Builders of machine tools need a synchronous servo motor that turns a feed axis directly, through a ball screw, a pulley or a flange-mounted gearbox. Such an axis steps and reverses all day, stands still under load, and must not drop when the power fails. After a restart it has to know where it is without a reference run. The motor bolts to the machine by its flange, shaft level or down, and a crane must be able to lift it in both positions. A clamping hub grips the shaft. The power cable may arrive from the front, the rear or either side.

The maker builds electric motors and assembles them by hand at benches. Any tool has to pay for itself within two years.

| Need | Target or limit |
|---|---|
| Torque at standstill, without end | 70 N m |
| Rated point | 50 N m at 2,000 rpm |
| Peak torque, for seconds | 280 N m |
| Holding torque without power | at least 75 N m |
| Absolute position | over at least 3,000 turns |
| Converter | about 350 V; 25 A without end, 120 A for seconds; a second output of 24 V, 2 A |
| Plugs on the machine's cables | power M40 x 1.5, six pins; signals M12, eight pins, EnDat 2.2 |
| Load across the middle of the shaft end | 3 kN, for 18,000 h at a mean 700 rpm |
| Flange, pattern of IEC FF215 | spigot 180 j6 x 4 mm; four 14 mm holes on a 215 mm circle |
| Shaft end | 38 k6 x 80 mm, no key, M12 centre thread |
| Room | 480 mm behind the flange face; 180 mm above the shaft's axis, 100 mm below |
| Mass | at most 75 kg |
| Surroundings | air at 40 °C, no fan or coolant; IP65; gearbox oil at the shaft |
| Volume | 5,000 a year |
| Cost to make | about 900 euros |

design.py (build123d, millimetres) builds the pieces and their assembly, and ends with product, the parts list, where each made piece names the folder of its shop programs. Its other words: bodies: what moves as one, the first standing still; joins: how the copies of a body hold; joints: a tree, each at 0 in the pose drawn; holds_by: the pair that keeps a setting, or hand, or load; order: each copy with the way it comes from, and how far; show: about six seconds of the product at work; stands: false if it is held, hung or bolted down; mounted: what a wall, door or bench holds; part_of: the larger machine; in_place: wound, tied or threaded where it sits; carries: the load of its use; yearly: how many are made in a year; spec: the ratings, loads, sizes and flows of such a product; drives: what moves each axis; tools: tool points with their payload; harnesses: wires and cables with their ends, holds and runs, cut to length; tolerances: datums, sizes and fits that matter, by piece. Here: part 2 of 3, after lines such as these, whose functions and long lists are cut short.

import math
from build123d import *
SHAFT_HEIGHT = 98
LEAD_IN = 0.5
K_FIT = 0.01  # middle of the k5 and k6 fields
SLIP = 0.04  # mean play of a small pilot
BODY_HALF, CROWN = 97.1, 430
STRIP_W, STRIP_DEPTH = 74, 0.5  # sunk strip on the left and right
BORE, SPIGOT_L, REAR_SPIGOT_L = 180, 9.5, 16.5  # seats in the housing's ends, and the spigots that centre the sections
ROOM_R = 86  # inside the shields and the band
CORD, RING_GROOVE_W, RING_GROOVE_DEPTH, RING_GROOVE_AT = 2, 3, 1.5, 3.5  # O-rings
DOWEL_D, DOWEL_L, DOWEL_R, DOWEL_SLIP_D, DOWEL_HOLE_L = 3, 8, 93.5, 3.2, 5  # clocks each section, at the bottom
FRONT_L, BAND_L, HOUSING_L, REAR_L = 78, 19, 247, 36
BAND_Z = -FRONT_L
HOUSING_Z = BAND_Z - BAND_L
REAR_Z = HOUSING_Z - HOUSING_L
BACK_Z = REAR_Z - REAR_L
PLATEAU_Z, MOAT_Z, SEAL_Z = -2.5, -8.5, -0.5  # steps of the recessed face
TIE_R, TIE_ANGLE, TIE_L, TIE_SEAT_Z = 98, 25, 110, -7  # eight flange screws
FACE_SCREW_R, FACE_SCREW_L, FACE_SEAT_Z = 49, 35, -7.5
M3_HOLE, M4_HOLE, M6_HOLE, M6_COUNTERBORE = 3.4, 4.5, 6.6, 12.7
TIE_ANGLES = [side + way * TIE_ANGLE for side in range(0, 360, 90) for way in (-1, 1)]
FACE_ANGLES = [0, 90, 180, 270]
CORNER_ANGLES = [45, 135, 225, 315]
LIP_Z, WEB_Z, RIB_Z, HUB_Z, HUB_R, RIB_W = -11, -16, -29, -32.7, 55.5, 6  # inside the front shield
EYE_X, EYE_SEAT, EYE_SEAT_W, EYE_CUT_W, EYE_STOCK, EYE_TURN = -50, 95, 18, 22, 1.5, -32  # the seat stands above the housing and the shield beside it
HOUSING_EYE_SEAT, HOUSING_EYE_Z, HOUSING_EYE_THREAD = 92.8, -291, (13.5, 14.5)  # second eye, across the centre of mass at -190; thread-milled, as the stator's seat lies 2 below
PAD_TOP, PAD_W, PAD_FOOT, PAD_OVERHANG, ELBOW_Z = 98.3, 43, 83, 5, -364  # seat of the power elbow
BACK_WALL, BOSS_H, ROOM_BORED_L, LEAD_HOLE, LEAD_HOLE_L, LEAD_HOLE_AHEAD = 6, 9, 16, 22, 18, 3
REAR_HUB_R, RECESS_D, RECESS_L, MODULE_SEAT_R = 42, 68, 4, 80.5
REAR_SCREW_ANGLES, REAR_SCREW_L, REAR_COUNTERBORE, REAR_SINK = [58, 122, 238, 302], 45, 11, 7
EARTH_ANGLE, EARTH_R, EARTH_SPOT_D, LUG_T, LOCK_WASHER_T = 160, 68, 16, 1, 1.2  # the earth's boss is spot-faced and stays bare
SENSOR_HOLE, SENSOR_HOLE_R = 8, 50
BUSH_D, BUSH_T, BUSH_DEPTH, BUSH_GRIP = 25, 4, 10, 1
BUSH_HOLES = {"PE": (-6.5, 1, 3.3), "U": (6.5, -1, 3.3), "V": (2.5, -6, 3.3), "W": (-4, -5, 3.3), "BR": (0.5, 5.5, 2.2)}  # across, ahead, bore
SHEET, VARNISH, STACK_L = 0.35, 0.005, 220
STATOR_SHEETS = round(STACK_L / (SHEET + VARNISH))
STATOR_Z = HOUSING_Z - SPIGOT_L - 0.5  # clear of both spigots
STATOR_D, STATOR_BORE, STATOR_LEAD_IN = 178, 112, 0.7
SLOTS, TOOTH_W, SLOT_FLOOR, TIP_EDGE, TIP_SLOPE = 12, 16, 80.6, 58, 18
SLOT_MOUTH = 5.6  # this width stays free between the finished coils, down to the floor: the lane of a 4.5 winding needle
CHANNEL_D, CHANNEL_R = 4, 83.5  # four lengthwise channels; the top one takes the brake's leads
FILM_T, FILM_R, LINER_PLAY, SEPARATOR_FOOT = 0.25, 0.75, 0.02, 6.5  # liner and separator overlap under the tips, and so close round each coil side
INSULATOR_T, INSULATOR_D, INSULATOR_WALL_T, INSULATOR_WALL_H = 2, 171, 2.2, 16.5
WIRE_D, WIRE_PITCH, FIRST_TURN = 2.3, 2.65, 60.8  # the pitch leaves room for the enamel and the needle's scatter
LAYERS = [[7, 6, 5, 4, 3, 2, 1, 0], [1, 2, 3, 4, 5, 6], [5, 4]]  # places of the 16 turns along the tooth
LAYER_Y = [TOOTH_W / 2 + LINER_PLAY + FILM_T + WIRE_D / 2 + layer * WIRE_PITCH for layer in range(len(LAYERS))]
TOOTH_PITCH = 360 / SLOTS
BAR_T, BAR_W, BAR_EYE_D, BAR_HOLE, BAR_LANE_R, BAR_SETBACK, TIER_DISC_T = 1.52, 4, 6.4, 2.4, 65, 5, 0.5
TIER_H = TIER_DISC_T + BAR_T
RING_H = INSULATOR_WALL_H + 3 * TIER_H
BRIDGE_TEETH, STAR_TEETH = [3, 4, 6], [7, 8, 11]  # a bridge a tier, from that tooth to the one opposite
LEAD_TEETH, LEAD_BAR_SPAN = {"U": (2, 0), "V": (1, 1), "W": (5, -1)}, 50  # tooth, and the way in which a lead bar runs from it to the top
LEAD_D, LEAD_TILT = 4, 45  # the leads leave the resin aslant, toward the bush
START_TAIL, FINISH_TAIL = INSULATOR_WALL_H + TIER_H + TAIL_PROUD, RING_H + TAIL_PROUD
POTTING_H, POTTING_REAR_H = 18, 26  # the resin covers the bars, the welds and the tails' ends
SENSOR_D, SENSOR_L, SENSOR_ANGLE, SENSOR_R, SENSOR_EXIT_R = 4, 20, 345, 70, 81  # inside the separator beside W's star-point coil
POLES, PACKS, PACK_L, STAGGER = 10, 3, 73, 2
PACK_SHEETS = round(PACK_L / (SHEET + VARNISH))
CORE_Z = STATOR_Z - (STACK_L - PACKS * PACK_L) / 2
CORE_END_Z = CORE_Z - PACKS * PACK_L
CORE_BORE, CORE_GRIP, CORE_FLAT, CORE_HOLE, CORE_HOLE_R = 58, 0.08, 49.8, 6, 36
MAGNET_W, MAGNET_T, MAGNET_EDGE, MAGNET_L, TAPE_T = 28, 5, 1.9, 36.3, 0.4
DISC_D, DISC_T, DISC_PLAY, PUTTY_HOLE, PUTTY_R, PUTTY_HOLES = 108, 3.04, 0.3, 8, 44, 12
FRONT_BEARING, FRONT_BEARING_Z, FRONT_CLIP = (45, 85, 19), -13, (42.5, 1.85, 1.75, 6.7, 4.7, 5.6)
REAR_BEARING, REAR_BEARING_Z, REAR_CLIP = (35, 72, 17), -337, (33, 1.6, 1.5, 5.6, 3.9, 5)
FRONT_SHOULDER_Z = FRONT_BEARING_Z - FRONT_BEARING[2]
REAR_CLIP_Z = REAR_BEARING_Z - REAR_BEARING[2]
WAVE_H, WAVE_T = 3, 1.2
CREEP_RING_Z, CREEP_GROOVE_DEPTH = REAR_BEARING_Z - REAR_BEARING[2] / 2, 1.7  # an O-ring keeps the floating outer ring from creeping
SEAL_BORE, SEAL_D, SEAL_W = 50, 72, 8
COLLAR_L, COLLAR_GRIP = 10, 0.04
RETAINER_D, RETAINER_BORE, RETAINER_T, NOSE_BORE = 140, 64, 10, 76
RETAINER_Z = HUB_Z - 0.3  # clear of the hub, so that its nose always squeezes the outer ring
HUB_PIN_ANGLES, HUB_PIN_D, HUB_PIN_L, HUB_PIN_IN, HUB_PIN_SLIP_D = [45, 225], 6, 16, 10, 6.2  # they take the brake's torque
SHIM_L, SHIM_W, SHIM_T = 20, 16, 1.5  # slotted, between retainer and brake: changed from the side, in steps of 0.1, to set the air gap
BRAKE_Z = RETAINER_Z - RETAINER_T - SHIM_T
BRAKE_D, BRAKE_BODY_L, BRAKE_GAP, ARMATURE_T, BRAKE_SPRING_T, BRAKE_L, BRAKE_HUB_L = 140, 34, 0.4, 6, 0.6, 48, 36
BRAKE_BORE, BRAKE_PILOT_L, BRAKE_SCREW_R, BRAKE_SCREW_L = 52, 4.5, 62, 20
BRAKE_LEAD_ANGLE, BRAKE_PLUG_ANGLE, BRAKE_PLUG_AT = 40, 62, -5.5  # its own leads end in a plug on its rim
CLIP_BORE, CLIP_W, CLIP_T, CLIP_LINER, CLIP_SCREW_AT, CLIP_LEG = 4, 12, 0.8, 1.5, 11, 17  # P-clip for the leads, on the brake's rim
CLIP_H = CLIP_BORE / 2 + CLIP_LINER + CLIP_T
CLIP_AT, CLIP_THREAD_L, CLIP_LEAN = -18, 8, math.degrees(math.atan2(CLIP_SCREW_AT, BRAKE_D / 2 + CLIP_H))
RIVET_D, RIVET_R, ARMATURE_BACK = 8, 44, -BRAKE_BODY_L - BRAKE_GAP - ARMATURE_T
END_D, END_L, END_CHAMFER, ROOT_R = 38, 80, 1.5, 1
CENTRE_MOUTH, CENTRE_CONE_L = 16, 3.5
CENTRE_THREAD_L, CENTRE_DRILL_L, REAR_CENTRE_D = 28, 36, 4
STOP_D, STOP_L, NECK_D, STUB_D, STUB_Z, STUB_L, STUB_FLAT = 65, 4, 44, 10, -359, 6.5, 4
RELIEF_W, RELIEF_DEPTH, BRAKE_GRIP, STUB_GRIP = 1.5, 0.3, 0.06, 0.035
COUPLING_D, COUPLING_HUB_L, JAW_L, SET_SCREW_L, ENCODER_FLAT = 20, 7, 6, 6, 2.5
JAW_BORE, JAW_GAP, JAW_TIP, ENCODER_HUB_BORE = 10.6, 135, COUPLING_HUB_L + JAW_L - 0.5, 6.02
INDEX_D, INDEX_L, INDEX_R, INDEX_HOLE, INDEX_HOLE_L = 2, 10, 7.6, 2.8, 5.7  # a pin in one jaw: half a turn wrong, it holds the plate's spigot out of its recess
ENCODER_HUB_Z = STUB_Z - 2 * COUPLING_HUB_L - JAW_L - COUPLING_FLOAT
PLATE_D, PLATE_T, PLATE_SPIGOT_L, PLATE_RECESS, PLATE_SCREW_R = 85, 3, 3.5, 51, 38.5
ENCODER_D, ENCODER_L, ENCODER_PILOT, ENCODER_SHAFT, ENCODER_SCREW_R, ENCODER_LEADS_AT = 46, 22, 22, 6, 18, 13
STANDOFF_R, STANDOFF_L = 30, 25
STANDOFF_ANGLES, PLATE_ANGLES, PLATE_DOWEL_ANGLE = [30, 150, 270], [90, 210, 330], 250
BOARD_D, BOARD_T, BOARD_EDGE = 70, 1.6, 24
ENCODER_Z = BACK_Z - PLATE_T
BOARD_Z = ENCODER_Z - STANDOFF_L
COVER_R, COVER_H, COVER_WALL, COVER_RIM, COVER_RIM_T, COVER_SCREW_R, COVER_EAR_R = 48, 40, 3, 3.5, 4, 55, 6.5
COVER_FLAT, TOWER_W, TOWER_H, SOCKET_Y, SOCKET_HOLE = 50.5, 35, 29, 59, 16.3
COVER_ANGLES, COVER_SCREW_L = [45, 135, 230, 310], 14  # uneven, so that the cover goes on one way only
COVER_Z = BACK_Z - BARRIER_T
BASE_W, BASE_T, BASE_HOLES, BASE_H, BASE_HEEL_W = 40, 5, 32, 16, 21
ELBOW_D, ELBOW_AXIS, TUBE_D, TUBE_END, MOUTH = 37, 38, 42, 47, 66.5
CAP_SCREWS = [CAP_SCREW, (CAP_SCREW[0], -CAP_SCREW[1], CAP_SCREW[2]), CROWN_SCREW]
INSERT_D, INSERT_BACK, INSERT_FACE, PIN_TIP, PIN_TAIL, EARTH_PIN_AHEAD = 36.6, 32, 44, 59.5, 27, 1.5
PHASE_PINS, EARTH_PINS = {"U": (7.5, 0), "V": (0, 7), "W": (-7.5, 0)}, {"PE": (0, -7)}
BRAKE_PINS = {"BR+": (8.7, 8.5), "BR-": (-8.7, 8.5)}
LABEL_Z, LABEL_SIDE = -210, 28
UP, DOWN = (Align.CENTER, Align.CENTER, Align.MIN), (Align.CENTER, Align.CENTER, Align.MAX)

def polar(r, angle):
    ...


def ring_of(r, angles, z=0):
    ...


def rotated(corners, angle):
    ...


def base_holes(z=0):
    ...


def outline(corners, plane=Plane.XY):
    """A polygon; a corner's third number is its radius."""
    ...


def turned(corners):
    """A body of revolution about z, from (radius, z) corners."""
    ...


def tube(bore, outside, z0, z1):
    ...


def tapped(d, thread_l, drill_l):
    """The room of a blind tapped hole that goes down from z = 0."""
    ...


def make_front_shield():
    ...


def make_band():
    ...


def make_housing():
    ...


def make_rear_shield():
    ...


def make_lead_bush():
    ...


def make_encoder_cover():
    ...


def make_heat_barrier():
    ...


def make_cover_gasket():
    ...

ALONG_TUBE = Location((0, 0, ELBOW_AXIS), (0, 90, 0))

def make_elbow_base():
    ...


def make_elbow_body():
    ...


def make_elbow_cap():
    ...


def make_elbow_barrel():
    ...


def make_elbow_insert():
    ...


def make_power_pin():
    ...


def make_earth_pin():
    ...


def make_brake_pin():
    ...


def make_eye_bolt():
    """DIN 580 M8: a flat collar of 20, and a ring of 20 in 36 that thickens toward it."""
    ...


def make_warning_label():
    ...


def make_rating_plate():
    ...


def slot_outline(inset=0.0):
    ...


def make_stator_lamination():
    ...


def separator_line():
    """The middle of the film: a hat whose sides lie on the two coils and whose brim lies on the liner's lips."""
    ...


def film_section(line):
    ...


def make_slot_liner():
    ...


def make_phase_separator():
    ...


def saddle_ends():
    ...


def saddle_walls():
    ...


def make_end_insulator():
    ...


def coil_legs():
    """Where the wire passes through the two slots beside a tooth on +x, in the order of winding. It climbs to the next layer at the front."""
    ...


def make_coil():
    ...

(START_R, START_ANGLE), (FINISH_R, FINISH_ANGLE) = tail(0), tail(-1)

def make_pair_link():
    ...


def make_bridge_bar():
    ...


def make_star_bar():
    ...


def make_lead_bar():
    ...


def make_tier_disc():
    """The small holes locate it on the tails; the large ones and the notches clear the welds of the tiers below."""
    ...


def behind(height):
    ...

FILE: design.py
def on_tier(tier, tooth, angle=FINISH_ANGLE):
    return Pos(0, 0, behind(INSULATOR_WALL_H + (tier + 1) * TIER_H - BAR_T / 2)) * Rot(0, 0, tooth * TOOTH_PITCH + angle)


TIER_DISCS = [Pos(0, 0, behind(INSULATOR_WALL_H + tier * TIER_H + TIER_DISC_T)) for tier in range(3)]
PAIR_LINKS = [on_tier(0, tooth, START_ANGLE) for tooth in range(0, SLOTS, 2)]
BRIDGES = [on_tier(tier, tooth) for tier, tooth in enumerate(BRIDGE_TEETH)]
STAR_BAR = on_tier(2, STAR_TEETH[0])
LEAD_BARS = [on_tier(2, tooth) * Rot(180 * (way < 0), 0, 0) for tooth, way in LEAD_TEETH.values() if way]
SENSOR_WAY = [Vector(*rotated([(r, SLOT_MOUTH / 2 - FILM_T - SENSOR_D / 2)], SENSOR_ANGLE)[0], behind(height)) for r, height in ((SENSOR_R, 0), (SENSOR_EXIT_R, POTTING_REAR_H))]


def lead_weld(phase):
    """Where a phase's lead is welded on ultrasonically, and the way in which it leaves the resin."""
    tooth, way = LEAD_TEETH[phase]
    weld = Vector(*polar(BAR_LANE_R if way else FINISH_R, tooth * TOOTH_PITCH + FINISH_ANGLE + way * (LEAD_BAR_SPAN - 1)), behind(RING_H if way else FINISH_TAIL))
    across, back = polar(1, LEAD_TILT)
    return weld, Vector(BUSH_HOLES[phase][0] - weld.X, ROOM_R - 8 - weld.Y).normalized() * across - Vector(0, 0, back)


def make_potting():
    """It fills the slots and buries the end turns, the bars and their joints; what lies between the single turns is left out"""
    half, legs = STACK_L / 2 + INSULATOR_T, coil_legs()
    bore, outside = STATOR_BORE / 2, INSULATOR_D / 2
    with BuildPart() as coil_room:
        for layer, places in enumerate(LAYERS):
            places = places + LAYERS[max(layer - 1, 0)][-1:]
            with BuildSketch(Plane.YZ.offset(FIRST_TURN + (min(places) - 0.5) * WIRE_PITCH)):
                SlotCenterToCenter(2 * half, 2 * LAYER_Y[layer] + WIRE_PITCH, rotation=90)
            extrude(amount=(max(places) - min(places) + 1) * WIRE_PITCH)
        extrude(saddle_walls(), amount=half + INSULATOR_WALL_H, both=True)
        with BuildSketch(Plane.YZ.offset(saddle_ends()[1])):  # the saddle's end, beside its outer wall
            SlotCenterToCenter(2 * half, TOOTH_W, rotation=90)
        extrude(amount=1)
        for leg, length in ((legs[0], START_TAIL), (legs[-1], FINISH_TAIL)):
            with Locations((*leg, -half)):
                Cylinder(WIRE_D / 2 + 0.1, length, align=DOWN)
    buried = [(make_tier_disc(), TIER_DISCS), (make_pair_link(), PAIR_LINKS), (make_bridge_bar(), BRIDGES), (make_star_bar(), [STAR_BAR]), (make_lead_bar(), LEAD_BARS)]
    with BuildPart() as potting:
        with BuildSketch():
            with PolarLocations(0, SLOTS, start_angle=TOOTH_PITCH / 2):
                add(outline(slot_outline(LINER_PLAY + FILM_T)))
                add(film_section(separator_line()), mode=Mode.SUBTRACT)
            Circle(bore, mode=Mode.SUBTRACT)
        extrude(amount=half, both=True)
        for foot, end in ((half, half + POTTING_H), (-half, behind(POTTING_REAR_H))):
            add(turned([(bore, foot), (outside, foot), (outside, end, 1), (bore, end, 1)]))
        with PolarLocations(0, SLOTS):
            add(coil_room.part, mode=Mode.SUBTRACT)
        add([place * piece for piece, places in buried for place in places], mode=Mode.SUBTRACT)
        with Locations((0, CHANNEL_R + 0.5)):  # the brake's leads lie in a groove, which opens out at the front
            Box(CHANNEL_D, CHANNEL_D + 1, 2 * STACK_L, mode=Mode.SUBTRACT)
        with Locations((0, CHANNEL_R, half + INSULATOR_WALL_H)):
            Box(CHANNEL_D, CHANNEL_D + 3, POTTING_H, align=UP, mode=Mode.SUBTRACT)
        with Locations(SENSOR_WAY[0] - Vector(0, 0, 2)):
            Cylinder(SENSOR_D / 2 - 0.01, SENSOR_L + 2, align=UP, mode=Mode.SUBTRACT)
        for start, way in [(SENSOR_WAY[0], SENSOR_WAY[1] - SENSOR_WAY[0]), *map(lead_weld, LEAD_TEETH)]:
            with Locations(Plane(start, z_dir=way)):
                Cylinder(LEAD_D / 2 - 0.05, 2 * POTTING_H, align=UP, mode=Mode.SUBTRACT)
    return potting.part


def make_temperature_sensor():
    return turned([(0, 0), (SENSOR_D / 2, 0), (SENSOR_D / 2, SENSOR_L, 0.8), (0, SENSOR_L)])


def core_outline():
    """Ten flats, with a nib at each corner that places the magnets."""
    half = MAGNET_W / 2 + 0.15
    side = [(CORE_FLAT + 0.8, -half, 0.25), (CORE_FLAT, -half, 0.1), (CORE_FLAT, half, 0.1), (CORE_FLAT + 0.8, half, 0.25)]
    return [corner for pole in range(POLES) for corner in rotated(side, pole * 360 / POLES)]


def make_rotor_lamination():
    with BuildPart() as sheet:
        extrude(outline(core_outline()), amount=SHEET)
        Hole(CORE_BORE / 2)
        with PolarLocations(CORE_HOLE_R, 2):  # for the pins that stack and stagger the packs
            Hole(CORE_HOLE / 2)
    return sheet.part


def make_magnet():
    with BuildPart() as magnet:
        with BuildSketch():
            with BuildLine():
                Polyline((MAGNET_EDGE, MAGNET_W / 2), (0, MAGNET_W / 2), (0, -MAGNET_W / 2), (MAGNET_EDGE, -MAGNET_W / 2))
                ThreePointArc((MAGNET_EDGE, -MAGNET_W / 2), (MAGNET_T, 0), (MAGNET_EDGE, MAGNET_W / 2))
            make_face()
        extrude(amount=MAGNET_L / 2, both=True)
    return magnet.part


def make_rotor_tape():
    return tube(2 * (CORE_FLAT + MAGNET_T), 2 * (CORE_FLAT + MAGNET_T + TAPE_T), 0, PACKS * PACK_L)


def make_balance_disc():
    with BuildPart() as disc:
        Cylinder(DISC_D / 2, DISC_T, align=UP)
        Hole((CORE_BORE + DISC_PLAY) / 2)
        with PolarLocations(PUTTY_R, PUTTY_HOLES):  # pockets for balancing putty
            Hole(PUTTY_HOLE / 2)
    return disc.part


def shaft_steps():
    """The shaft from its end backward: diameter, front z, rear z, and whether it is ground."""
    stop_z, hub_z = CORE_END_Z - DISC_T, BRAKE_Z - BRAKE_L
    return [(END_D + K_FIT, END_L, 0, True),
            (FRONT_BEARING[0] + K_FIT, 0, FRONT_SHOULDER_Z, True),
            (BRAKE_BORE + BRAKE_GRIP, FRONT_SHOULDER_Z, hub_z, True),
            (CORE_BORE + CORE_GRIP, hub_z, stop_z, True),
            (STOP_D, stop_z, stop_z - STOP_L, False),
            (NECK_D, stop_z - STOP_L, REAR_BEARING_Z, False),
            (REAR_BEARING[0] + K_FIT, REAR_BEARING_Z, STUB_Z, True),
            (STUB_D + STUB_GRIP, STUB_Z, STUB_Z - STUB_L, True)]


def shaft_grooves():
    """Circlip grooves and grinding reliefs: diameter, front z, rear z."""
    steps = shaft_steps()
    return [(FRONT_CLIP[0], FRONT_BEARING_Z + FRONT_CLIP[1], FRONT_BEARING_Z),
            *[(round(d) - 2 * RELIEF_DEPTH, rear + RELIEF_W, rear) for d, _, rear, _ in steps[1:4]],
            *[(round(d) - 2 * RELIEF_DEPTH, front, front - RELIEF_W) for d, front, _, _ in steps[-2:]],
            (REAR_CLIP[0], REAR_CLIP_Z, REAR_CLIP_Z - REAR_CLIP[1])]


def shaft_corners(grinding_stock=0.0):
    """The shaft's outline, with a lead-in on the end of each step that faces away from the stop collar."""
    corners = []
    for d, front, rear, ground in shaft_steps():
        r, lead = d / 2 + grinding_stock * ground, (END_CHAMFER if front == END_L else LEAD_IN) + grinding_stock * ground
        corners += [(r - lead, front), (r, front - lead)] if front >= CORE_END_Z - DISC_T else [(r, front)]
        corners += [(r, rear + lead), (r - lead, rear)] if rear < CORE_END_Z - DISC_T else [(r, rear)]
    return corners


def make_shaft():
    corners = shaft_corners()
    corners[2] += (ROOT_R,)
    with BuildPart() as shaft:
        add(turned([(0, END_L), *corners, (0, STUB_Z - STUB_L)]))
        for d, front, rear in shaft_grooves():
            add(tube(d, d + 4, rear, front), mode=Mode.SUBTRACT)
        with Locations((0, 0, END_L)):
            add(tapped(12, CENTRE_THREAD_L, CENTRE_DRILL_L), mode=Mode.SUBTRACT)
            Cone(6, CENTRE_MOUTH / 2, CENTRE_CONE_L, align=DOWN, mode=Mode.SUBTRACT)
        with Locations((0, 0, STUB_Z - STUB_L)):
            Cone(REAR_CENTRE_D / 2, 0, REAR_CENTRE_D / 2 * math.sqrt(3), align=UP, mode=Mode.SUBTRACT)
            with Locations((-STUB_FLAT - 1, 0)):
                Box(2, STUB_D, STUB_L - 1, align=UP, mode=Mode.SUBTRACT)
    return shaft.part


def collar_corners(grinding_stock=0.0):
    bore, outside = (FRONT_BEARING[0] + K_FIT - COLLAR_GRIP) / 2, SEAL_BORE / 2
    return [(bore + 0.3, 0), (outside - 0.6, 0), (outside + grinding_stock, -1.2 - 2 * grinding_stock), (outside + grinding_stock, -COLLAR_L),
            (bore + 0.3, -COLLAR_L), (bore - grinding_stock, 0.3 + grinding_stock - COLLAR_L), (bore - grinding_stock, -0.3 - grinding_stock)]


def make_seal_collar():
    return turned(collar_corners())


def make_lip_seal():
    """Its open side, with the garter spring, looks outward, at +z."""
    r, outside = SEAL_BORE / 2, SEAL_D / 2
    with BuildPart() as seal:
        add(turned([(outside - 0.8, 0), (outside, 0.8), (outside, SEAL_W - 0.4), (outside - 0.4, SEAL_W), (outside - 2.2, SEAL_W), (outside - 2.6, 2.2, 1),
                    (r + 2.4, 2.2), (r + 2, 3.4), (r + 3.3, 4.4, 0.6), (r + 3.3, 6, 0.6), (r + 2.4, 7.2), (r + 1.6, 7.2), (r, 5.6), (r + 1.6, 2.2), (r + 1.8, 0)]))
        with Locations((0, 0, 2)):
            with PolarLocations(outside - 2.6, 18):
                Box(1.4, 1.4, SEAL_W - 2.3, align=UP)
    return seal.part


def make_bearing_retainer():
    nose, nose_r, r, bore = FRONT_SHOULDER_Z - RETAINER_Z, (FRONT_BEARING[1] - SLIP) / 2, RETAINER_D / 2, RETAINER_BORE / 2
    with BuildPart() as retainer:
        add(turned([(bore, 0), (NOSE_BORE / 2, 0), (NOSE_BORE / 2, nose), (nose_r - 0.3, nose), (nose_r, nose - 0.3), (nose_r, 0), (r, 0),
                    (r, -RETAINER_T), (bore + LEAD_IN, -RETAINER_T), (bore, LEAD_IN - RETAINER_T)]))
        with Locations(*ring_of(FACE_SCREW_R, FACE_ANGLES)):
            Hole(3)
        with Locations(*ring_of(BRAKE_SCREW_R, CORNER_ANGLES)):
            Hole(M6_HOLE / 2)
        with Locations(*ring_of(FACE_SCREW_R, HUB_PIN_ANGLES)):
            Hole(HUB_PIN_SLIP_D / 2)
    return retainer.part


def bearing_ring(size, outer):
    """One ring of a deep-groove ball bearing that stands on z = 0; the outer one carries the two shields."""
    bore, outside, width = size
    pitch_r, ball = (bore + outside) / 4, 0.3 * (outside - bore)
    land, seat = (pitch_r + 0.3 * ball, outside / 2) if outer else (pitch_r - 0.3 * ball, bore / 2)
    with BuildPart() as ring:
        add(turned([(land, 0), (seat, 0, 1.1), (seat, width, 1.1), (land, width)]))
        with Locations((0, 0, width / 2)):
            Torus(pitch_r, ball / 2 + 0.01, mode=Mode.SUBTRACT)
        if outer:
            for z in (0.5, width - 1):
                add(tube(2 * pitch_r - 0.6 * ball + 0.6, 2 * land + 1, z, z + 0.5))
    return ring.part


def bearing_balls(size, count):
    bore, outside, width = size
    pitch_r, ball = (bore + outside) / 4, 0.3 * (outside - bore)
    with BuildPart() as balls:
        add(tube(2 * pitch_r - 4, 2 * pitch_r + 4, width / 2 - 1, width / 2 + 1))
        with Locations((0, 0, width / 2)):
            with PolarLocations(pitch_r, count):
                Sphere(ball / 2)
    return balls.part


def circlip(size):
    groove, _, thickness, lug, back, gap = size
    inner, across = groove / 2, gap / 2 + 2.5
    with BuildPart() as ring:
        with BuildSketch():
            with Locations((0, 0.2 * back)):
                Circle(inner + 0.8 * back)
            with Locations((-across, -0.6 * inner), (across, -0.6 * inner)):
                Rectangle(5, inner + lug, align=(Align.CENTER, Align.MAX))
            Circle(inner + lug, mode=Mode.INTERSECT)
            Circle(inner, mode=Mode.SUBTRACT)
            Rectangle(gap, inner + 2 * lug, align=(Align.CENTER, Align.MAX), mode=Mode.SUBTRACT)
            down = math.sqrt((inner + lug - 2.5) ** 2 - across**2)
            with Locations((-across, -down), (across, -down)):
                Circle(1.25, mode=Mode.SUBTRACT)
        extrude(amount=thickness)
    return ring.part


def make_wave_washer():
    wave = (WAVE_H - WAVE_T) / 2
    rims = [Edge.make_spline([(*polar(r, a), wave + wave * math.cos(math.radians(3 * a))) for a in range(0, 360, 10)], periodic=True) for r in (30.7, 35.4)]
    with BuildPart() as washer:
        extrude(Face.make_surface_from_curves(*rims), amount=WAVE_T, dir=(0, 0, 1))
    return washer.part


# The brake's mounting face lies on z = 0. It is drawn released, as it is while the motor runs.
CLIP_SEAT = Rot(0, 0, CLIP_LEAN) * Location(Plane((0, BRAKE_D / 2, CLIP_AT), x_dir=(-1, 0, 0), z_dir=(0, 1, 0)))


def make_brake_coil():
    return tube(90, 112, 3 - BRAKE_BODY_L, -16)


def make_brake_magnet():
    return tube(84, 114, -12, -8)


def make_brake_body():
    with BuildPart() as body:
        add(turned([(29, BRAKE_PILOT_L), ((RETAINER_BORE - SLIP) / 2, BRAKE_PILOT_L, 0.5), ((RETAINER_BORE - SLIP) / 2, 0), (BRAKE_D / 2, 0, 1),
                    (BRAKE_D / 2, -BRAKE_BODY_L, 1), (56, -BRAKE_BODY_L), (56, -16), (45, -16), (45, -12), (57, -12), (57, -8), (42, -8),
                    (42, -BRAKE_BODY_L), (33, -BRAKE_BODY_L), (33, -10), (29, -10)]))
        with Locations(*ring_of(BRAKE_SCREW_R, CORNER_ANGLES)):
            Hole(3, 13)
        with Locations(CLIP_SEAT):
            Hole(2.5, CLIP_THREAD_L)
    return body.part


def make_brake_armature():
    with BuildPart() as armature:
        add(tube(67, BRAKE_D - 2, ARMATURE_BACK, ARMATURE_BACK + ARMATURE_T))
        with PolarLocations(RIVET_R, 3):
            Hole(RIVET_D / 2, BRAKE_L)
    return armature.part


def make_brake_spring():
    """With its rivets: three into the armature, and three between them into the hub."""
    with BuildPart() as spring:
        add(tube(70, 104, ARMATURE_BACK - BRAKE_SPRING_T, ARMATURE_BACK))
        with Locations((0, 0, ARMATURE_BACK)):
            for start, way in ((0, UP), (60, DOWN)):
                with PolarLocations(RIVET_R, 3, start_angle=start):
                    Cylinder(RIVET_D / 2, ARMATURE_T - 0.5, align=way)
    return spring.part


def make_brake_hub():
    flange, bore = ARMATURE_BACK - BRAKE_SPRING_T, BRAKE_BORE / 2
    with BuildPart() as hub:
        add(turned([(bore, BRAKE_HUB_L - BRAKE_L), (32, BRAKE_HUB_L - BRAKE_L), (32, flange), (52, flange), (52, -BRAKE_L, 1),
                    (bore + LEAD_IN, -BRAKE_L), (bore, LEAD_IN - BRAKE_L)]))
        with PolarLocations(RIVET_R, 3, start_angle=60):
            Hole(RIVET_D / 2, BRAKE_L)
    return hub.part


def make_brake_shim():
    """Its slot opens toward -x from the screw at the origin."""
    with BuildPart() as shim:
        with BuildSketch():
            with Locations(((SHIM_L - SHIM_W) / 2, 0)):
                RectangleRounded(SHIM_L, SHIM_W, 2)
            with Locations((-SHIM_L / 2, 0)):
                SlotCenterToCenter(SHIM_L, M6_HOLE, mode=Mode.SUBTRACT)
        extrude(amount=SHIM_T)
    return shim.part

# The P-clip lies on z = 0, with its screw at the origin and the leads along y.
def make_clip_band():
    with BuildPart() as band:
        with BuildSketch(Plane.XZ):
            with Locations((-CLIP_SCREW_AT, 0)):
                Rectangle(CLIP_LEG, 2 * CLIP_T, align=(Align.MIN, Align.MIN))
            with Locations((-CLIP_SCREW_AT, CLIP_H)):
                Circle(CLIP_H)
                Circle(CLIP_H - CLIP_T, mode=Mode.SUBTRACT)
        extrude(amount=CLIP_W / 2, both=True)
        fillet(band.edges().filter_by(Axis.Z).group_by(Axis.X)[-1], 0.4 * CLIP_W)
        Hole(2.65)
    return band.part


def make_clip_liner():
    with BuildPart() as liner:
        with Locations(Location((-CLIP_SCREW_AT, 0, CLIP_H), (90, 0, 0))):
            add(tube(CLIP_BORE, CLIP_BORE + 2 * CLIP_LINER, -CLIP_W / 2 - 1.2, CLIP_W / 2 + 1.2))
    return liner.part


def jaw_sectors(angles, spread, d):
    with BuildSketch() as sectors:
        for angle in angles:
            Polygon(polar(2, angle - spread / 2), polar(2 * d, angle - spread / 2), polar(2 * d, angle + spread / 2), polar(2, angle + spread / 2), align=None)
        Circle(d / 2, mode=Mode.INTERSECT)
    return sectors.sketch


def hub_corners(bore):
    return [(bore / 2 + LEAD_IN, 0), (COUPLING_D / 2, 0), (COUPLING_D / 2, JAW_TIP), (JAW_BORE / 2, JAW_TIP), (JAW_BORE / 2, COUPLING_HUB_L), (bore / 2, COUPLING_HUB_L), (bore / 2, LEAD_IN)]


def coupling_hub(bore):
    """Two jaws, on +x and -x, for the standard spider of a size 20 backlash-free coupling."""
    with BuildPart() as hub:
        add(turned(hub_corners(bore)))
        with BuildSketch(Plane.XY.offset(COUPLING_HUB_L)):
            add(jaw_sectors([90, 270], JAW_GAP, COUPLING_D + 2))
        extrude(amount=JAW_L, mode=Mode.SUBTRACT)
        with Locations(Location((0, 0, COUPLING_HUB_L / 2), (0, 90, 0))):
            Cylinder(1.5, COUPLING_D, align=UP, mode=Mode.SUBTRACT)
    return hub.part


def make_shaft_hub():
    with BuildPart() as hub:
        add(coupling_hub(STUB_D))
        with Locations((-INDEX_R, 0, JAW_TIP)):
            Hole(INDEX_D / 2, INDEX_HOLE_L)
    return hub.part


def make_encoder_hub():
    with BuildPart() as hub:
        add(coupling_hub(ENCODER_HUB_BORE))
        with Locations((0, -INDEX_R, COUPLING_HUB_L)):
            Hole(INDEX_HOLE / 2, INDEX_HOLE_L)
    return hub.part


def make_set_screw():
    """ISO 4026 M3, with its socket end on z = 0."""
    with BuildPart() as part:
        add(turned([(0, -SET_SCREW_L), (1, -SET_SCREW_L), (1.5, 0.5 - SET_SCREW_L), (1.5, 0), (0, 0)]))
        with BuildSketch():
            RegularPolygon(0.75, 6, major_radius=False)
        extrude(amount=-2, mode=Mode.SUBTRACT)
    return part.part


def make_coupling_spider():
    with BuildPart() as spider:
        extrude(jaw_sectors(CORNER_ANGLES, 45, COUPLING_D), amount=JAW_L)
        chamfer(spider.edges().group_by(Axis.Z)[-1].filter_by(GeomType.LINE).filter_by(lambda edge: edge.length > JAW_L), LEAD_IN)
        Cylinder(JAW_BORE / 2 - 0.1, JAW_L, align=UP)
    return spider.part


def plate_corners():
    spigot, bore, r = (RECESS_D - SLIP) / 2, ENCODER_PILOT / 2, PLATE_D / 2
    return [(bore, 0), (PLATE_RECESS / 2, 0), (PLATE_RECESS / 2, PLATE_SPIGOT_L), (spigot - LEAD_IN, PLATE_SPIGOT_L), (spigot, PLATE_SPIGOT_L - LEAD_IN),
            (spigot, 0), (r, 0), (r, -PLATE_T), (bore + 0.3, -PLATE_T), (bore, 0.3 - PLATE_T)]


def make_encoder_plate():
    with BuildPart() as plate:
        add(turned(plate_corners()))
        with Locations(*ring_of(PLATE_SCREW_R, PLATE_ANGLES), *ring_of(ENCODER_SCREW_R, STANDOFF_ANGLES)):
            Hole(M3_HOLE / 2)
        with Locations(*ring_of(STANDOFF_R, STANDOFF_ANGLES)):
            Hole(1.5)
        with Locations(polar(PLATE_SCREW_R, PLATE_DOWEL_ANGLE)):
            Hole(DOWEL_SLIP_D / 2)
    return plate.part


def make_encoder_body():
    with BuildPart() as body:
        add(turned([(ENCODER_SHAFT / 2 + 0.03, 2.5), ((ENCODER_PILOT - SLIP) / 2, 2.5, 0.5), ((ENCODER_PILOT - SLIP) / 2, 0), (ENCODER_D / 2, 0),
                    (ENCODER_D / 2, -ENCODER_L, 1.5), (0, -ENCODER_L), (0, -12.05), (ENCODER_SHAFT / 2 + 0.03, -12.05)]))
        with Locations(*ring_of(ENCODER_SCREW_R, STANDOFF_ANGLES)):
            Hole(1.5, 6.5)
        with Locations((0, ENCODER_D / 2, -ENCODER_LEADS_AT)):  # outlet of its eight leads, which plug into the cooler board
            Box(14, 4, 6.5)
    return body.part


def make_encoder_shaft():
    with BuildPart() as shaft:
        add(turned([(0, -12), (ENCODER_SHAFT / 2, -12), (ENCODER_SHAFT / 2, 10 - LEAD_IN), (ENCODER_SHAFT / 2 - LEAD_IN, 10), (0, 10)]))
        with Locations((0, ENCODER_FLAT + 1, 4)):
            Box(ENCODER_SHAFT, 2, COUPLING_HUB_L, align=UP, mode=Mode.SUBTRACT)
    return shaft.part


def make_sensor_board():
    with BuildPart() as board:
        with BuildSketch():
            Circle(BOARD_D / 2)
            with Locations((0, BOARD_EDGE)):
                Rectangle(BOARD_D, BOARD_D, align=(Align.CENTER, Align.MIN), mode=Mode.SUBTRACT)
            with Locations(*ring_of(STANDOFF_R, STANDOFF_ANGLES)):
                Circle(1.6, mode=Mode.SUBTRACT)
        extrude(amount=BOARD_T)
    return board.part


def make_standoff():
    with BuildPart() as standoff:
        with BuildSketch():
            RegularPolygon(2.75, 6, major_radius=False, rotation=30)
        extrude(amount=STANDOFF_L)
        with Locations((0, 0, STANDOFF_L)):
            Hole(1.5, 6)
        add(turned([(0, 0), (1.2, 0), (1.2, -0.75), (1.5, -0.75), (1.5, -5.7), (1.2, -6), (0, -6)]))
    return standoff.part


# Signal socket M12, A-coded, eight pins, to IEC 61076-2-101
SOCKET_PINS = [*[polar(2.75, angle) for angle in (57, 123, 172, 221, 270, 319, 8)], (0, 0)]  # the key lies between 1 and 2, and 5 opposite it
SOCKET_NOSE, SOCKET_TAIL, SOCKET_CUPS = 11, 8, 11


def make_socket_shell():
    with BuildPart() as shell:
        add(turned([(6, -SOCKET_TAIL), (8, -SOCKET_TAIL), (8, 0), (8.4, 0), (8.4, 1.15), (10.4, 1.15), (10.4, 0), (11.2, 0), (11.2, 2.6), (10.8, 3),
                    (6, 3), (6, SOCKET_NOSE - LEAD_IN), (6 - LEAD_IN, SOCKET_NOSE), (4.2, SOCKET_NOSE), (4.2, 0), (6, 0)]))
        with Locations((0, 4.2, 0)):
            Box(0.9, 1.2, SOCKET_NOSE - 1, align=UP)  # coding key
    return shell.part


def make_socket_insert():
    with BuildPart() as insert:
        Cylinder(6, SOCKET_TAIL, align=DOWN)
        with Locations(*SOCKET_PINS):
            Hole(0.6)
    return insert.part


def make_signal_contact():
    return turned([(0, -SOCKET_CUPS), (0.6, -SOCKET_CUPS), (0.6, 0), (0.4, 0), (0.4, 6, 0.3), (0, 6)])


def make_socket_nut():
    with BuildPart() as nut:
        with BuildSketch():
            RegularPolygon(9.5, 6, major_radius=False)
            Circle(8, mode=Mode.SUBTRACT)
        extrude(amount=-3)
    return nut.part


def o_ring(bore, cord):
    with BuildPart() as ring:
        Torus((bore + cord) / 2, cord / 2)
    return ring.part


def dowel_pin(d, length):
    """ISO 2338."""
    return turned([(0, 0), (0.4 * d, 0), (d / 2, 0.1 * d), (d / 2, length - 0.1 * d), (0.4 * d, length), (0, length)])


def make_lock_washer():
    """DIN 127 B for M5, pressed flat."""
    with BuildPart() as washer:
        add(tube(5.1, 9.2, 0, LOCK_WASHER_T))
        with Locations(Location((3.6, 0, LOCK_WASHER_T / 2), (30, 0, 0))):
            Box(4, 0.3, 4, mode=Mode.SUBTRACT)
    return washer.part


def screw(d, length, head_d, head_h, edge, key=None):
    """A screw whose head bears on z = 0, with a hexagon socket for that key, or else a hexalobular one."""
    with BuildPart() as part:
        add(turned([(0, -length), (0.4 * d, -length), (d / 2, 0.1 * d - length), (d / 2, 0), (head_d / 2, 0), (head_d / 2, head_h, edge), (0, head_h)]))
        with BuildSketch(Plane.XY.offset(head_h)):
            if key:
                RegularPolygon(key / 2, 6, major_radius=False)
            else:
                Circle(0.47 * d)
                with PolarLocations(0.5 * d, 6):
                    Circle(0.16 * d, mode=Mode.SUBTRACT)
        extrude(amount=-0.55 * head_h, mode=Mode.SUBTRACT)
    return part.part


def cap_screw(d, length):
    """ISO 4762."""
    head_d, key = {3: (5.5, 2.5), 4: (7, 3), 5: (8.5, 4), 6: (10, 5)}[d]
    return screw(d, length, head_d, d, 0.1 * d, key)


MOTOR = Location(Plane((0, 0, SHAFT_HEIGHT), x_dir=(0, 1, 0), z_dir=(1, 0, 0)))
BACKWARD = Rot(0, 180, 0)
ELBOW = Pos(ELBOW_Z, 0, SHAFT_HEIGHT + PAD_TOP)
STATOR_MIDDLE_Z = STATOR_Z - STACK_L / 2
STATOR_END_Z = STATOR_Z - STACK_L
TOOTH_ANGLES = [k * TOOTH_PITCH for k in range(SLOTS)]
SLOT_ANGLES = [angle + TOOTH_PITCH / 2 for angle in TOOTH_ANGLES]
EARTH_Z = BACK_Z + BACK_WALL + BOSS_H
DOWELS = [*[(z, DOWEL_R, 270) for z in (BAND_Z, HOUSING_Z, REAR_Z)], (BACK_Z, PLATE_SCREW_R, PLATE_DOWEL_ANGLE)]


def at(z, r=0, angle=0):
    """A place in the motor: along the shaft, off its axis and round it (90 is the top)."""
    return MOTOR * Pos(*polar(r, angle), z)


SOCKET = at(COVER_Z - TOWER_H, SOCKET_Y, 90) * BACKWARD
WINDING, CLIP = at(STATOR_MIDDLE_Z), at(BRAKE_Z) * CLIP_SEAT


def stagger(pack):
    return Rot(0, 0, (pack - 1) * STAGGER)


if __name__ == "__main__":
    stator_sheet, rotor_sheet, magnet, disc = make_stator_lamination(), make_rotor_lamination(), make_magnet(), make_balance_disc()
    liner, insulator, coil, dowel, standoff = make_slot_liner(), make_end_insulator(), make_coil(), dowel_pin(DOWEL_D, DOWEL_L), make_standoff()
    power_pin, brake_pin, housing_ring = make_power_pin(), make_brake_pin(), o_ring(BORE - 2 * RING_GROOVE_DEPTH, CORD)
    flange_screw, face_screw, elbow_cap_screw, board_screw = screw(6, TIE_L, 10, 6, 0.8), screw(6, FACE_SCREW_L, 12, 4.6, 2.5), screw(3, 14, 5.6, 2.4, 1.2), cap_screw(3, 6)
    brake_screw, rear_screw, connector_screw, plate_screw, encoder_screw = cap_screw(6, BRAKE_SCREW_L), cap_screw(6, REAR_SCREW_L), cap_screw(4, 12), cap_screw(3, 10), cap_screw(3, 8)
    signal_contact, hub_pin, set_screw = make_signal_contact(), dowel_pin(HUB_PIN_D, HUB_PIN_L), make_set_screw()
    separator, tier_disc, pair_link, bridge_bar, lead_bar = make_phase_separator(), make_tier_disc(), make_pair_link(), make_bridge_bar(), make_lead_bar()
    shim, cover_screw, eye_bolt = make_brake_shim(), cap_screw(4, COVER_SCREW_L), make_eye_bolt()
    assembly = Compound(children=[
        at(HOUSING_Z) * make_housing(),  # Housing-1
        at(BAND_Z) * make_band(),  # Intermediate band-1
        at(0) * make_front_shield(),  # Front shield-1
        at(REAR_Z) * make_rear_shield(),  # Rear shield-1
        *[at(z - DOWEL_L / 2, r, angle) * dowel for z, r, angle in DOWELS],  # Dowel
        at(BAND_Z + RING_GROOVE_AT + RING_GROOVE_W / 2) * o_ring(2 * (ROOM_R - RING_GROOVE_DEPTH), CORD),  # Shield O-ring-1
        *[at(z + way * (RING_GROOVE_AT + RING_GROOVE_W / 2)) * housing_ring for z, way in ((HOUSING_Z, -1), (REAR_Z, 1))],  # Housing O-ring
        *[at(TIE_SEAT_Z, TIE_R, angle) * flange_screw for angle in TIE_ANGLES],  # Flange screw
        *[at(FACE_SEAT_Z, FACE_SCREW_R, angle) * face_screw for angle in FACE_ANGLES],  # Face screw
        *[at(BACK_Z + REAR_SINK, TIE_R, angle) * BACKWARD * rear_screw for angle in REAR_SCREW_ANGLES],  # Rear screw
        Location((BAND_Z - BAND_L / 2, EYE_X, SHAFT_HEIGHT + EYE_SEAT), (0, 0, EYE_TURN)) * eye_bolt,  # Eye bolt-1
        Location((HOUSING_EYE_Z, -EYE_X, SHAFT_HEIGHT + HOUSING_EYE_SEAT), (0, 0, EYE_TURN)) * eye_bolt,  # Eye bolt-2
        Pos(LABEL_Z, 0, SHAFT_HEIGHT + BODY_HALF) * make_warning_label(),  # Warning label-1
        Location((REAR_Z + 45, BODY_HALF - STRIP_DEPTH, SHAFT_HEIGHT), (-90, 0, 0)) * make_rating_plate(),  # Rating plate-1
        *[at(STATOR_END_Z + k * (STACK_L - SHEET) / (STATOR_SHEETS - 1)) * stator_sheet for k in range(STATOR_SHEETS)],  # Stator lamination
        *[WINDING * Rot(0, 0, angle) * liner for angle in SLOT_ANGLES],  # Slot liner
        *[place * insulator for place in (at(STATOR_Z), at(STATOR_END_Z) * BACKWARD)],  # End insulator
        *[WINDING * Rot(0, 0, angle) * coil for angle in TOOTH_ANGLES],  # Stator coil
        *[WINDING * Rot(0, 0, angle) * separator for angle in SLOT_ANGLES],  # Phase separator
        *[WINDING * place * tier_disc for place in TIER_DISCS],  # Tier disc
        *[WINDING * place * pair_link for place in PAIR_LINKS],  # Pair link
        *[WINDING * place * bridge_bar for place in BRIDGES],  # Bridge bar
        WINDING * STAR_BAR * make_star_bar(),  # Star bar-1
        *[WINDING * place * lead_bar for place in LEAD_BARS],  # Lead bar
        WINDING * Pos(SENSOR_WAY[0]) * make_temperature_sensor(),  # Temperature sensor-1
        WINDING * make_potting(),  # Potting resin-1
        at(0) * make_shaft(),  # Shaft-1
        *[at(CORE_END_Z + k * (PACKS * PACK_L - SHEET) / (PACKS * PACK_SHEETS - 1)) * stagger(k // PACK_SHEETS) * rotor_sheet for k in range(PACKS * PACK_SHEETS)],  # Rotor lamination
        *[at(CORE_END_Z + (row + 0.5) * PACK_L / 2) * stagger(row // 2) * Rot(0, 0, pole * 360 / POLES) * Pos(CORE_FLAT, 0) * magnet
          for row in range(2 * PACKS) for pole in range(POLES)],  # Rotor magnet
        at(CORE_END_Z) * make_rotor_tape(),  # Rotor band-1
        *[at(z) * disc for z in (CORE_END_Z - DISC_T, CORE_Z)],  # Balance disc
        at(0) * make_seal_collar(),  # Seal collar-1
        at(SEAL_Z - SEAL_W) * make_lip_seal(),  # Lip seal-1
        at(FRONT_SHOULDER_Z) * bearing_ring(FRONT_BEARING, outer=True),  # Front bearing outer ring-1
        at(FRONT_SHOULDER_Z) * bearing_ring(FRONT_BEARING, outer=False),  # Front bearing inner ring-1
        at(FRONT_SHOULDER_Z) * bearing_balls(FRONT_BEARING, 10),  # Front bearing balls-1
        at(FRONT_BEARING_Z) * circlip(FRONT_CLIP),  # Front circlip-1
        at(RETAINER_Z) * make_bearing_retainer(),  # Bearing retainer-1
        *[at(HUB_Z + HUB_PIN_IN - HUB_PIN_L, FACE_SCREW_R, angle) * hub_pin for angle in HUB_PIN_ANGLES],  # Retainer dowel
        at(REAR_CLIP_Z) * bearing_ring(REAR_BEARING, outer=True),  # Rear bearing outer ring-1
        at(REAR_CLIP_Z) * bearing_ring(REAR_BEARING, outer=False),  # Rear bearing inner ring-1
        at(REAR_CLIP_Z) * bearing_balls(REAR_BEARING, 9),  # Rear bearing balls-1
        at(REAR_CLIP_Z) * BACKWARD * circlip(REAR_CLIP),  # Rear circlip-1
        at(REAR_CLIP_Z - WAVE_H) * make_wave_washer(),  # Wave washer-1
        at(CREEP_RING_Z) * o_ring(REAR_BEARING[1], CORD),  # Bearing O-ring-1
        at(BRAKE_Z) * make_brake_body(),  # Brake body-1
        at(BRAKE_Z) * make_brake_coil(),  # Brake coil-1
        at(BRAKE_Z) * make_brake_magnet(),  # Brake magnet-1
        at(BRAKE_Z) * make_brake_armature(),  # Brake armature-1
        at(BRAKE_Z) * make_brake_spring(),  # Brake flat spring-1
        at(BRAKE_Z) * make_brake_hub(),  # Brake hub-1
        *[at(BRAKE_Z, BRAKE_SCREW_R, angle) * Rot(0, 0, angle) * shim for angle in CORNER_ANGLES],  # Brake shim
        *[at(RETAINER_Z, BRAKE_SCREW_R, angle) * brake_screw for angle in CORNER_ANGLES],  # Brake screw
        CLIP * make_clip_band(),  # Lead clip-1
        CLIP * make_clip_liner(),  # Lead clip liner-1
        CLIP * Pos(0, 0, 2 * CLIP_T) * cap_screw(5, 8),  # Clip screw-1
        at(STUB_Z) * BACKWARD * make_shaft_hub(),  # Shaft coupling hub-1
        at(STUB_Z - JAW_TIP - INDEX_L / 2, INDEX_R) * dowel_pin(INDEX_D, INDEX_L),  # Index pin-1
        at(STUB_Z - COUPLING_HUB_L) * BACKWARD * make_coupling_spider(),  # Coupling spider-1
        at(ENCODER_HUB_Z) * Rot(0, 0, 90) * make_encoder_hub(),  # Encoder coupling hub-1
        at(ENCODER_HUB_Z + COUPLING_HUB_L / 2, ENCODER_FLAT + SET_SCREW_L, 90) * Rot(-90, 0, 0) * set_screw,  # Coupling set screw-1
        at(STUB_Z - COUPLING_HUB_L / 2, STUB_FLAT + SET_SCREW_L, 180) * Rot(0, -90, 0) * set_screw,  # Coupling set screw-2
        at(BACK_Z) * make_encoder_plate(),  # Encoder plate-1
        at(ENCODER_Z) * make_encoder_body(),  # Encoder body-1
        at(ENCODER_Z) * make_encoder_shaft(),  # Encoder shaft-1
        *[at(BACK_Z, ENCODER_SCREW_R, angle) * encoder_screw for angle in STANDOFF_ANGLES],  # Encoder screw
        *[at(ENCODER_Z, PLATE_SCREW_R, angle) * BACKWARD * plate_screw for angle in PLATE_ANGLES],  # Plate screw
        *[at(ENCODER_Z, STANDOFF_R, angle) * BACKWARD * standoff for angle in STANDOFF_ANGLES],  # Standoff
        at(BOARD_Z) * BACKWARD * make_sensor_board(),  # Sensor board-1
        *[at(BOARD_Z - BOARD_T, STANDOFF_R, angle) * BACKWARD * board_screw for angle in STANDOFF_ANGLES],  # Board screw
        at(BACK_Z) * BACKWARD * make_heat_barrier(),  # Heat barrier-1
        at(COVER_Z) * BACKWARD * make_cover_gasket(),  # Cover gasket-1
        at(COVER_Z) * BACKWARD * make_encoder_cover(),  # Encoder cover-1
        *[at(COVER_Z - COVER_RIM_T, COVER_SCREW_R, angle) * BACKWARD * cover_screw for angle in COVER_ANGLES],  # Cover screw
        SOCKET * make_socket_shell(),  # Signal socket shell-1
        SOCKET * Pos(0, 0, 0.575) * o_ring(17, 1.5),  # Socket O-ring-1
        SOCKET * make_socket_insert(),  # Signal socket insert-1
        *[SOCKET * Pos(pin) * signal_contact for pin in SOCKET_PINS],  # Signal contact
        SOCKET * Pos(0, 0, -COVER_WALL) * make_socket_nut(),  # Signal socket nut-1
        at(EARTH_Z + LUG_T, EARTH_R, EARTH_ANGLE) * make_lock_washer(),  # Earth lock washer-1
        at(EARTH_Z + LUG_T + LOCK_WASHER_T, EARTH_R, EARTH_ANGLE) * cap_screw(5, 10),  # Earth screw-1
        ELBOW * Pos(LEAD_HOLE_AHEAD, 0, -BUSH_DEPTH) * make_lead_bush(),  # Lead bush-1
        ELBOW * make_elbow_base(),  # Power connector base-1
        ELBOW * Pos(0, 0, 0.575) * o_ring(32.5, 1.5),  # Connector O-ring-1
        ELBOW * make_elbow_body(),  # Power connector elbow-1
        ELBOW * make_elbow_cap(),  # Power connector cap-1
        *[ELBOW * Pos(place) * elbow_cap_screw for place in CAP_SCREWS],  # Connector cap screw
        ELBOW * ALONG_TUBE * make_elbow_barrel(),  # Power connector barrel-1
        ELBOW * ALONG_TUBE * make_elbow_insert(),  # Power connector insert-1
        *[ELBOW * Pos(0, *place) * ALONG_TUBE * power_pin for place in PHASE_PINS.values()],  # Power contact
        ELBOW * Pos(0, *EARTH_PINS["PE"]) * ALONG_TUBE * make_earth_pin(),  # Earth contact-1
        *[ELBOW * Pos(0, *place) * ALONG_TUBE * brake_pin for place in BRAKE_PINS.values()],  # Brake contact
        *[ELBOW * Pos(place) * connector_screw for place in base_holes(BASE_T)],  # Connector screw
    ])


def copies(name, count):
    return [f"{name}-{k + 1}" for k in range(count)]


def made(folder, material, finish, **more):
    return {"folder": folder, "material": material, "finish": finish, **more}


def bought(name, material, finish, grams, **more):
    return {"bought": name, "material": material, "finish": finish, "grams": grams, **more}


def thread(male, d, pitch, z0, z1, x=0, y=0):
    return {"male": male, "d": d, "pitch": pitch, "from": [x, y, z0], "to": [x, y, z1]}


def clip_thread():
    mouth, floor = ([round(value, 2) for value in (CLIP_SEAT * Pos(0, 0, z)).position] for z in (0, -CLIP_THREAD_L))
    return {"male": False, "d": 5, "pitch": 0.8, "from": mouth, "to": floor}


def put(names, way, travel):
    return {"put": [names] if isinstance(names, str) else names, "from": way, "travel": travel}


def stacked(sheets):
    return [{"put": sheets[:1]}, *[put(sheet, FRONT, 5) for sheet in sheets[1:]]]


FRONT, BEHIND, ABOVE = [1, 0, 0], [-1, 0, 0], [0, 0, 1]
PAINT, AMBER = "#a3a8b8 paint", "#d9b871 plastic"
FRONT_BEARING_NAME = "deep groove ball bearing 6209-2Z C3, 45 x 85 x 19, 35 kN, polyurea grease to 150 C"
REAR_BEARING_NAME = "deep groove ball bearing 6207-2Z C3, 35 x 72 x 17, 27 kN, polyurea grease to 150 C"
BRAKE_NAME = "permanent-magnet holding brake 85 N m, 24 V 1.6 A, bore 52, 140 x 48"
ENCODER_NAME = "absolute encoder EnDat 2.2, 24 bit, 4096 turns, with Pt1000 input and motor-data memory, 3.6 to 14 V, to 115 C, 46 x 22, shaft 6, with PTFE leads"
CLIP_NAME = "cable clip DIN 3016, 4 x 12, for M5, steel with a silicone liner for 200 C"
ELBOW_NAME = "angled rotatable power connector M40, size 1.5, 6 pins, 630 V 70 A, IP67"
SOCKET_NAME = "sealed data socket M12, A-coded, 8 male pins with solder cups, M16 x 1.5 panel thread, 30 V 2 A, IP67"
STATOR = copies("Stator lamination", STATOR_SHEETS)
CORE = copies("Rotor lamination", PACKS * PACK_SHEETS)
CORE_PACKS = [CORE[k * PACK_SHEETS:(k + 1) * PACK_SHEETS] for k in range(PACKS)]
MAGNETS = copies("Rotor magnet", 2 * PACKS * POLES)
COILS, LINERS, SEPARATORS = copies("Stator coil", SLOTS), copies("Slot liner", SLOTS), copies("Phase separator", SLOTS)
BARS = {**{f"Pair link-{k + 1}": [2 * k, 2 * k + 1] for k in range(SLOTS // 2)},  # and the teeth whose coils each one joins
        **{f"Bridge bar-{k + 1}": [tooth, (tooth + SLOTS // 2) % SLOTS] for k, tooth in enumerate(BRIDGE_TEETH)},
        "Star bar-1": STAR_TEETH, "Lead bar-1": LEAD_TEETH["V"][:1], "Lead bar-2": LEAD_TEETH["W"][:1]}
CONTACTS = {net: (f"{name}-{k + 1}", place) for name, pins in (("Power contact", PHASE_PINS), ("Earth contact", EARTH_PINS), ("Brake contact", BRAKE_PINS))
            for k, (net, place) in enumerate(pins.items())}
ELBOW_CONTACTS = [name for name, _ in CONTACTS.values()]


def point(x, y, z):
    """From the motor's frame into the product's."""
    return [round(value, 2) for value in (z, x, y + SHAFT_HEIGHT)]


def spot(z, r, angle):
    return point(*polar(r, angle), z)


def toward(start, end):
    return [round((b - a) / math.dist(start, end), 3) for a, b in zip(start, end)]


def in_winding(place):
    return point(place.X, place.Y, STATOR_MIDDLE_Z + place.Z)


def round_at(angle):
    """The anticlockwise way round the shaft."""
    return [0, *(round(value, 3) for value in polar(1, angle + 90))]


def from_contact(net, length):
    """A contact, its lead's hold in the bush, and the slack run between them."""
    name, (across, up) = CONTACTS[net]
    crimp = {"on": name, "by": "solder", "at": point(across, PAD_TOP + ELBOW_AXIS + up, ELBOW_Z + PIN_TAIL), "out": BEHIND}
    hold = {"by": "Lead bush-1", "at": by_bush(net.rstrip("+-"), 0, PAD_TOP - BUSH_DEPTH + BUSH_T / 2), "along": ABOVE}
    return crimp, hold, [net, length, "bush"]


def by_bush(net, aside, height):
    across, ahead, _ = BUSH_HOLES[net]
    return point(across + aside, height, ELBOW_Z + LEAD_HOLE_AHEAD + ahead)


def power_lead(name, net, wire, amps, lengths, points, last):
    crimp, hold, slack = from_contact(net, lengths[0])
    return {"name": name, "after": crimp["on"], "ends": {net: crimp, "motor": last}, "holds": {"bush": hold},
            "runs": [slack, {"via": ["bush", lengths[1], *points, "motor"], "dressed": True}], "wires": [[net, f"{net}.1", "motor.1", wire, amps]]}


def phase_lead(phase, colour, on, lengths):
    weld, way = lead_weld(phase)
    start, clear = in_winding(weld), in_winding(weld + 7 * way)
    end = {"on": on, "by": "weld", "at": start, "out": toward(start, clear), "after": "Star bar-1"}
    return power_lead(f"Lead {phase}", phase, f"6 mm2 PTFE flex 600 V {colour}", AMPS, lengths, [by_bush(phase, 0, ROOM_R - 4), clear], end)


def earth_lead():
    points, stud = [by_bush("PE", 0, ROOM_R - 3), by_bush("PE", -14, ROOM_R - 12)], spot(EARTH_Z, EARTH_R, EARTH_ANGLE)
    lug = {"on": "Earth screw-1", "by": "ring M5", "at": stud, "out": round_at(EARTH_ANGLE - 180), "row": FRONT, "after": "Earth screw-1"}
    return power_lead("Earth lead", "PE", "6 mm2 PTFE flex green-yellow", 0, (65, 81), points, lug)


def brake_plug(way):
    """One half of a latched pair with gold contacts, good for 125 C."""
    return {"on": "Brake body-1", "by": "Micro-Fit 2", "at": spot(BRAKE_Z + BRAKE_PLUG_AT, BRAKE_D / 2 + 4, BRAKE_PLUG_ANGLE), "out": round_at(BRAKE_PLUG_ANGLE + way), "row": FRONT}


def brake_wires(first, last):
    return [[net, first.format(k), last.format(k, net), f"0.5 mm2 PTFE 600 V {colour}", 1.6] for k, (net, colour) in enumerate(zip(BRAKE_PINS, ("red", "blue")), 1)]


def brake_pigtail():
    coil = {"on": "Brake body-1", "by": "lead", "at": spot(BRAKE_Z + BRAKE_PLUG_AT, BRAKE_D / 2, BRAKE_LEAD_ANGLE), "out": round_at(BRAKE_LEAD_ANGLE - 90), "row": FRONT, "pitch": 1.5}
    return {"name": "Brake pigtail", "after": "Brake body-1", "ends": {"coil": coil, "plug": brake_plug(180) | {"mates": "Brake leads.plug"}},
            "runs": [["coil", 24, "plug"]], "wires": brake_wires("coil.{}", "plug.{}")}

def brake_leads():
    """This pair stays with the stator; the rotor comes out with the plug pulled and the clip undone."""
    ends = {"plug": brake_plug(0) | {"mates": "Brake pigtail.plug", "after": "@rotor", "fitted_in_place": True}}
    holds = {"clip": {"by": "Lead clip liner-1", "at": [round(value, 2) for value in (CLIP * Pos(-CLIP_SCREW_AT, 0, CLIP_H)).position], "along": BEHIND, "after": "Lead clip-1"},
             **{name: {"by": "glue", "on": "Potting resin-1", "at": point(0, CHANNEL_R, z), "along": BEHIND, "after": "Potting resin-1"}
                for name, z in (("front", STATOR_Z + 10), ("rear", STATOR_END_Z - 16))}}
    channel = [point(0, CHANNEL_R, z) for z in (STATOR_Z, STATOR_MIDDLE_Z, STATOR_END_Z)]
    runs = [["plug", 36, "clip"], {"via": ["clip", 37, "front", 246, *channel, "rear"], "cover": "shrink"}, ["rear", 17, "bush"]]
    for net in BRAKE_PINS:
        ends[net], holds["bush"], slack = from_contact(net, 76)
        runs.append(slack)
    return {"name": "Brake leads", "after": "Brake contact-1", "ends": ends, "holds": holds, "runs": runs, "wires": brake_wires("plug.{}", "{1}.1")}


def signal_wires(first, last, pins, cores, grade="AWG26 PTFE"):
    return [[net, f"{first}.{k}", f"{last}.{pin}", f"{grade} {colour}", amps] for k, (pin, (net, colour, amps)) in enumerate(zip(pins, cores), 1)]


def sensor_leads():
    start, mouth = (in_winding(place) for place in SENSOR_WAY)
    face_z = mouth[0] - 2.2
    return {"name": "Sensor leads", "after": "Plate screw-1",
            "ends": {"board": {"board": "Sensor board-1", "ref": "J3", "fitted_in_place": True},
                     "sensor": {"on": "Temperature sensor-1", "by": "lead", "at": start, "out": toward(start, mouth), "row": round_at(SENSOR_ANGLE), "pitch": 1}},
            "holds": {**{name: {"by": "glue", "on": "Potting resin-1", "at": spot(face_z, r, angle), "along": round_at(angle + 15), "after": "Potting resin-1"}
                         for name, r, angle in (("first", 72, 10), ("second", 61, 45))},
                      "hole": {"by": "glue", "on": "Rear shield-1", "at": point(0, SENSOR_HOLE_R - 2, BACK_Z + 3), "along": BEHIND}},
            "runs": [{"via": ["sensor", 69, mouth, "first", 44, "second", 56, "hole"], "cover": "shrink"}, ["hole", 55, point(-9, 39, BOARD_Z + 8), "board"]],
            "wires": signal_wires("board", "sensor", (1, 2), TEMPERATURE_CORES, "AWG26 PTFE 600 V")}


def encoder_lead():
    return {"name": "Encoder lead", "after": "Board screw-1",
            "ends": {"board": {"board": "Sensor board-1", "ref": "J2"},
                     "encoder": {"on": "Encoder body-1", "by": "lead", "at": point(0, ENCODER_D / 2 + 2, ENCODER_Z - ENCODER_LEADS_AT), "out": ABOVE, "row": [0, 1, 0], "pitch": 1.25}},
            "runs": [{"via": ["board", 32, "encoder"], "cover": "twisted"}],
            "wires": signal_wires("board", "encoder", range(1, 9), [("VENC", "red", 0.1), *ENDAT_CORES, *TEMPERATURE_CORES])}


def link_lead():
    """The socket has the EnDat 2.2 pin order: 8 supply, 5 0 V, 7 and 6 clock, 3 and 4 data."""
    cups_z, pins = COVER_Z - TOWER_H + SOCKET_CUPS, (8, 5, 7, 6, 3, 4)
    return {"name": "Link lead", "after": "Plate screw-1",
            "ends": {"board": {"board": "Sensor board-1", "ref": "J1"},
                     "socket": {"on": "Signal contact-8", "by": "solder", "at": point(0, SOCKET_Y, cups_z), "out": FRONT,
                                "pins": {str(pin): point(-SOCKET_PINS[pin - 1][0], SOCKET_Y + SOCKET_PINS[pin - 1][1], cups_z) for pin in pins}}},
            "runs": [{"via": ["board", 70, point(12, 37, BOARD_Z + 4), point(7, 47, cups_z + 12), "socket"], "cover": "twisted"}],
            "wires": signal_wires("board", "socket", pins, [("+12V", "red", 0.1), *ENDAT_CORES])}
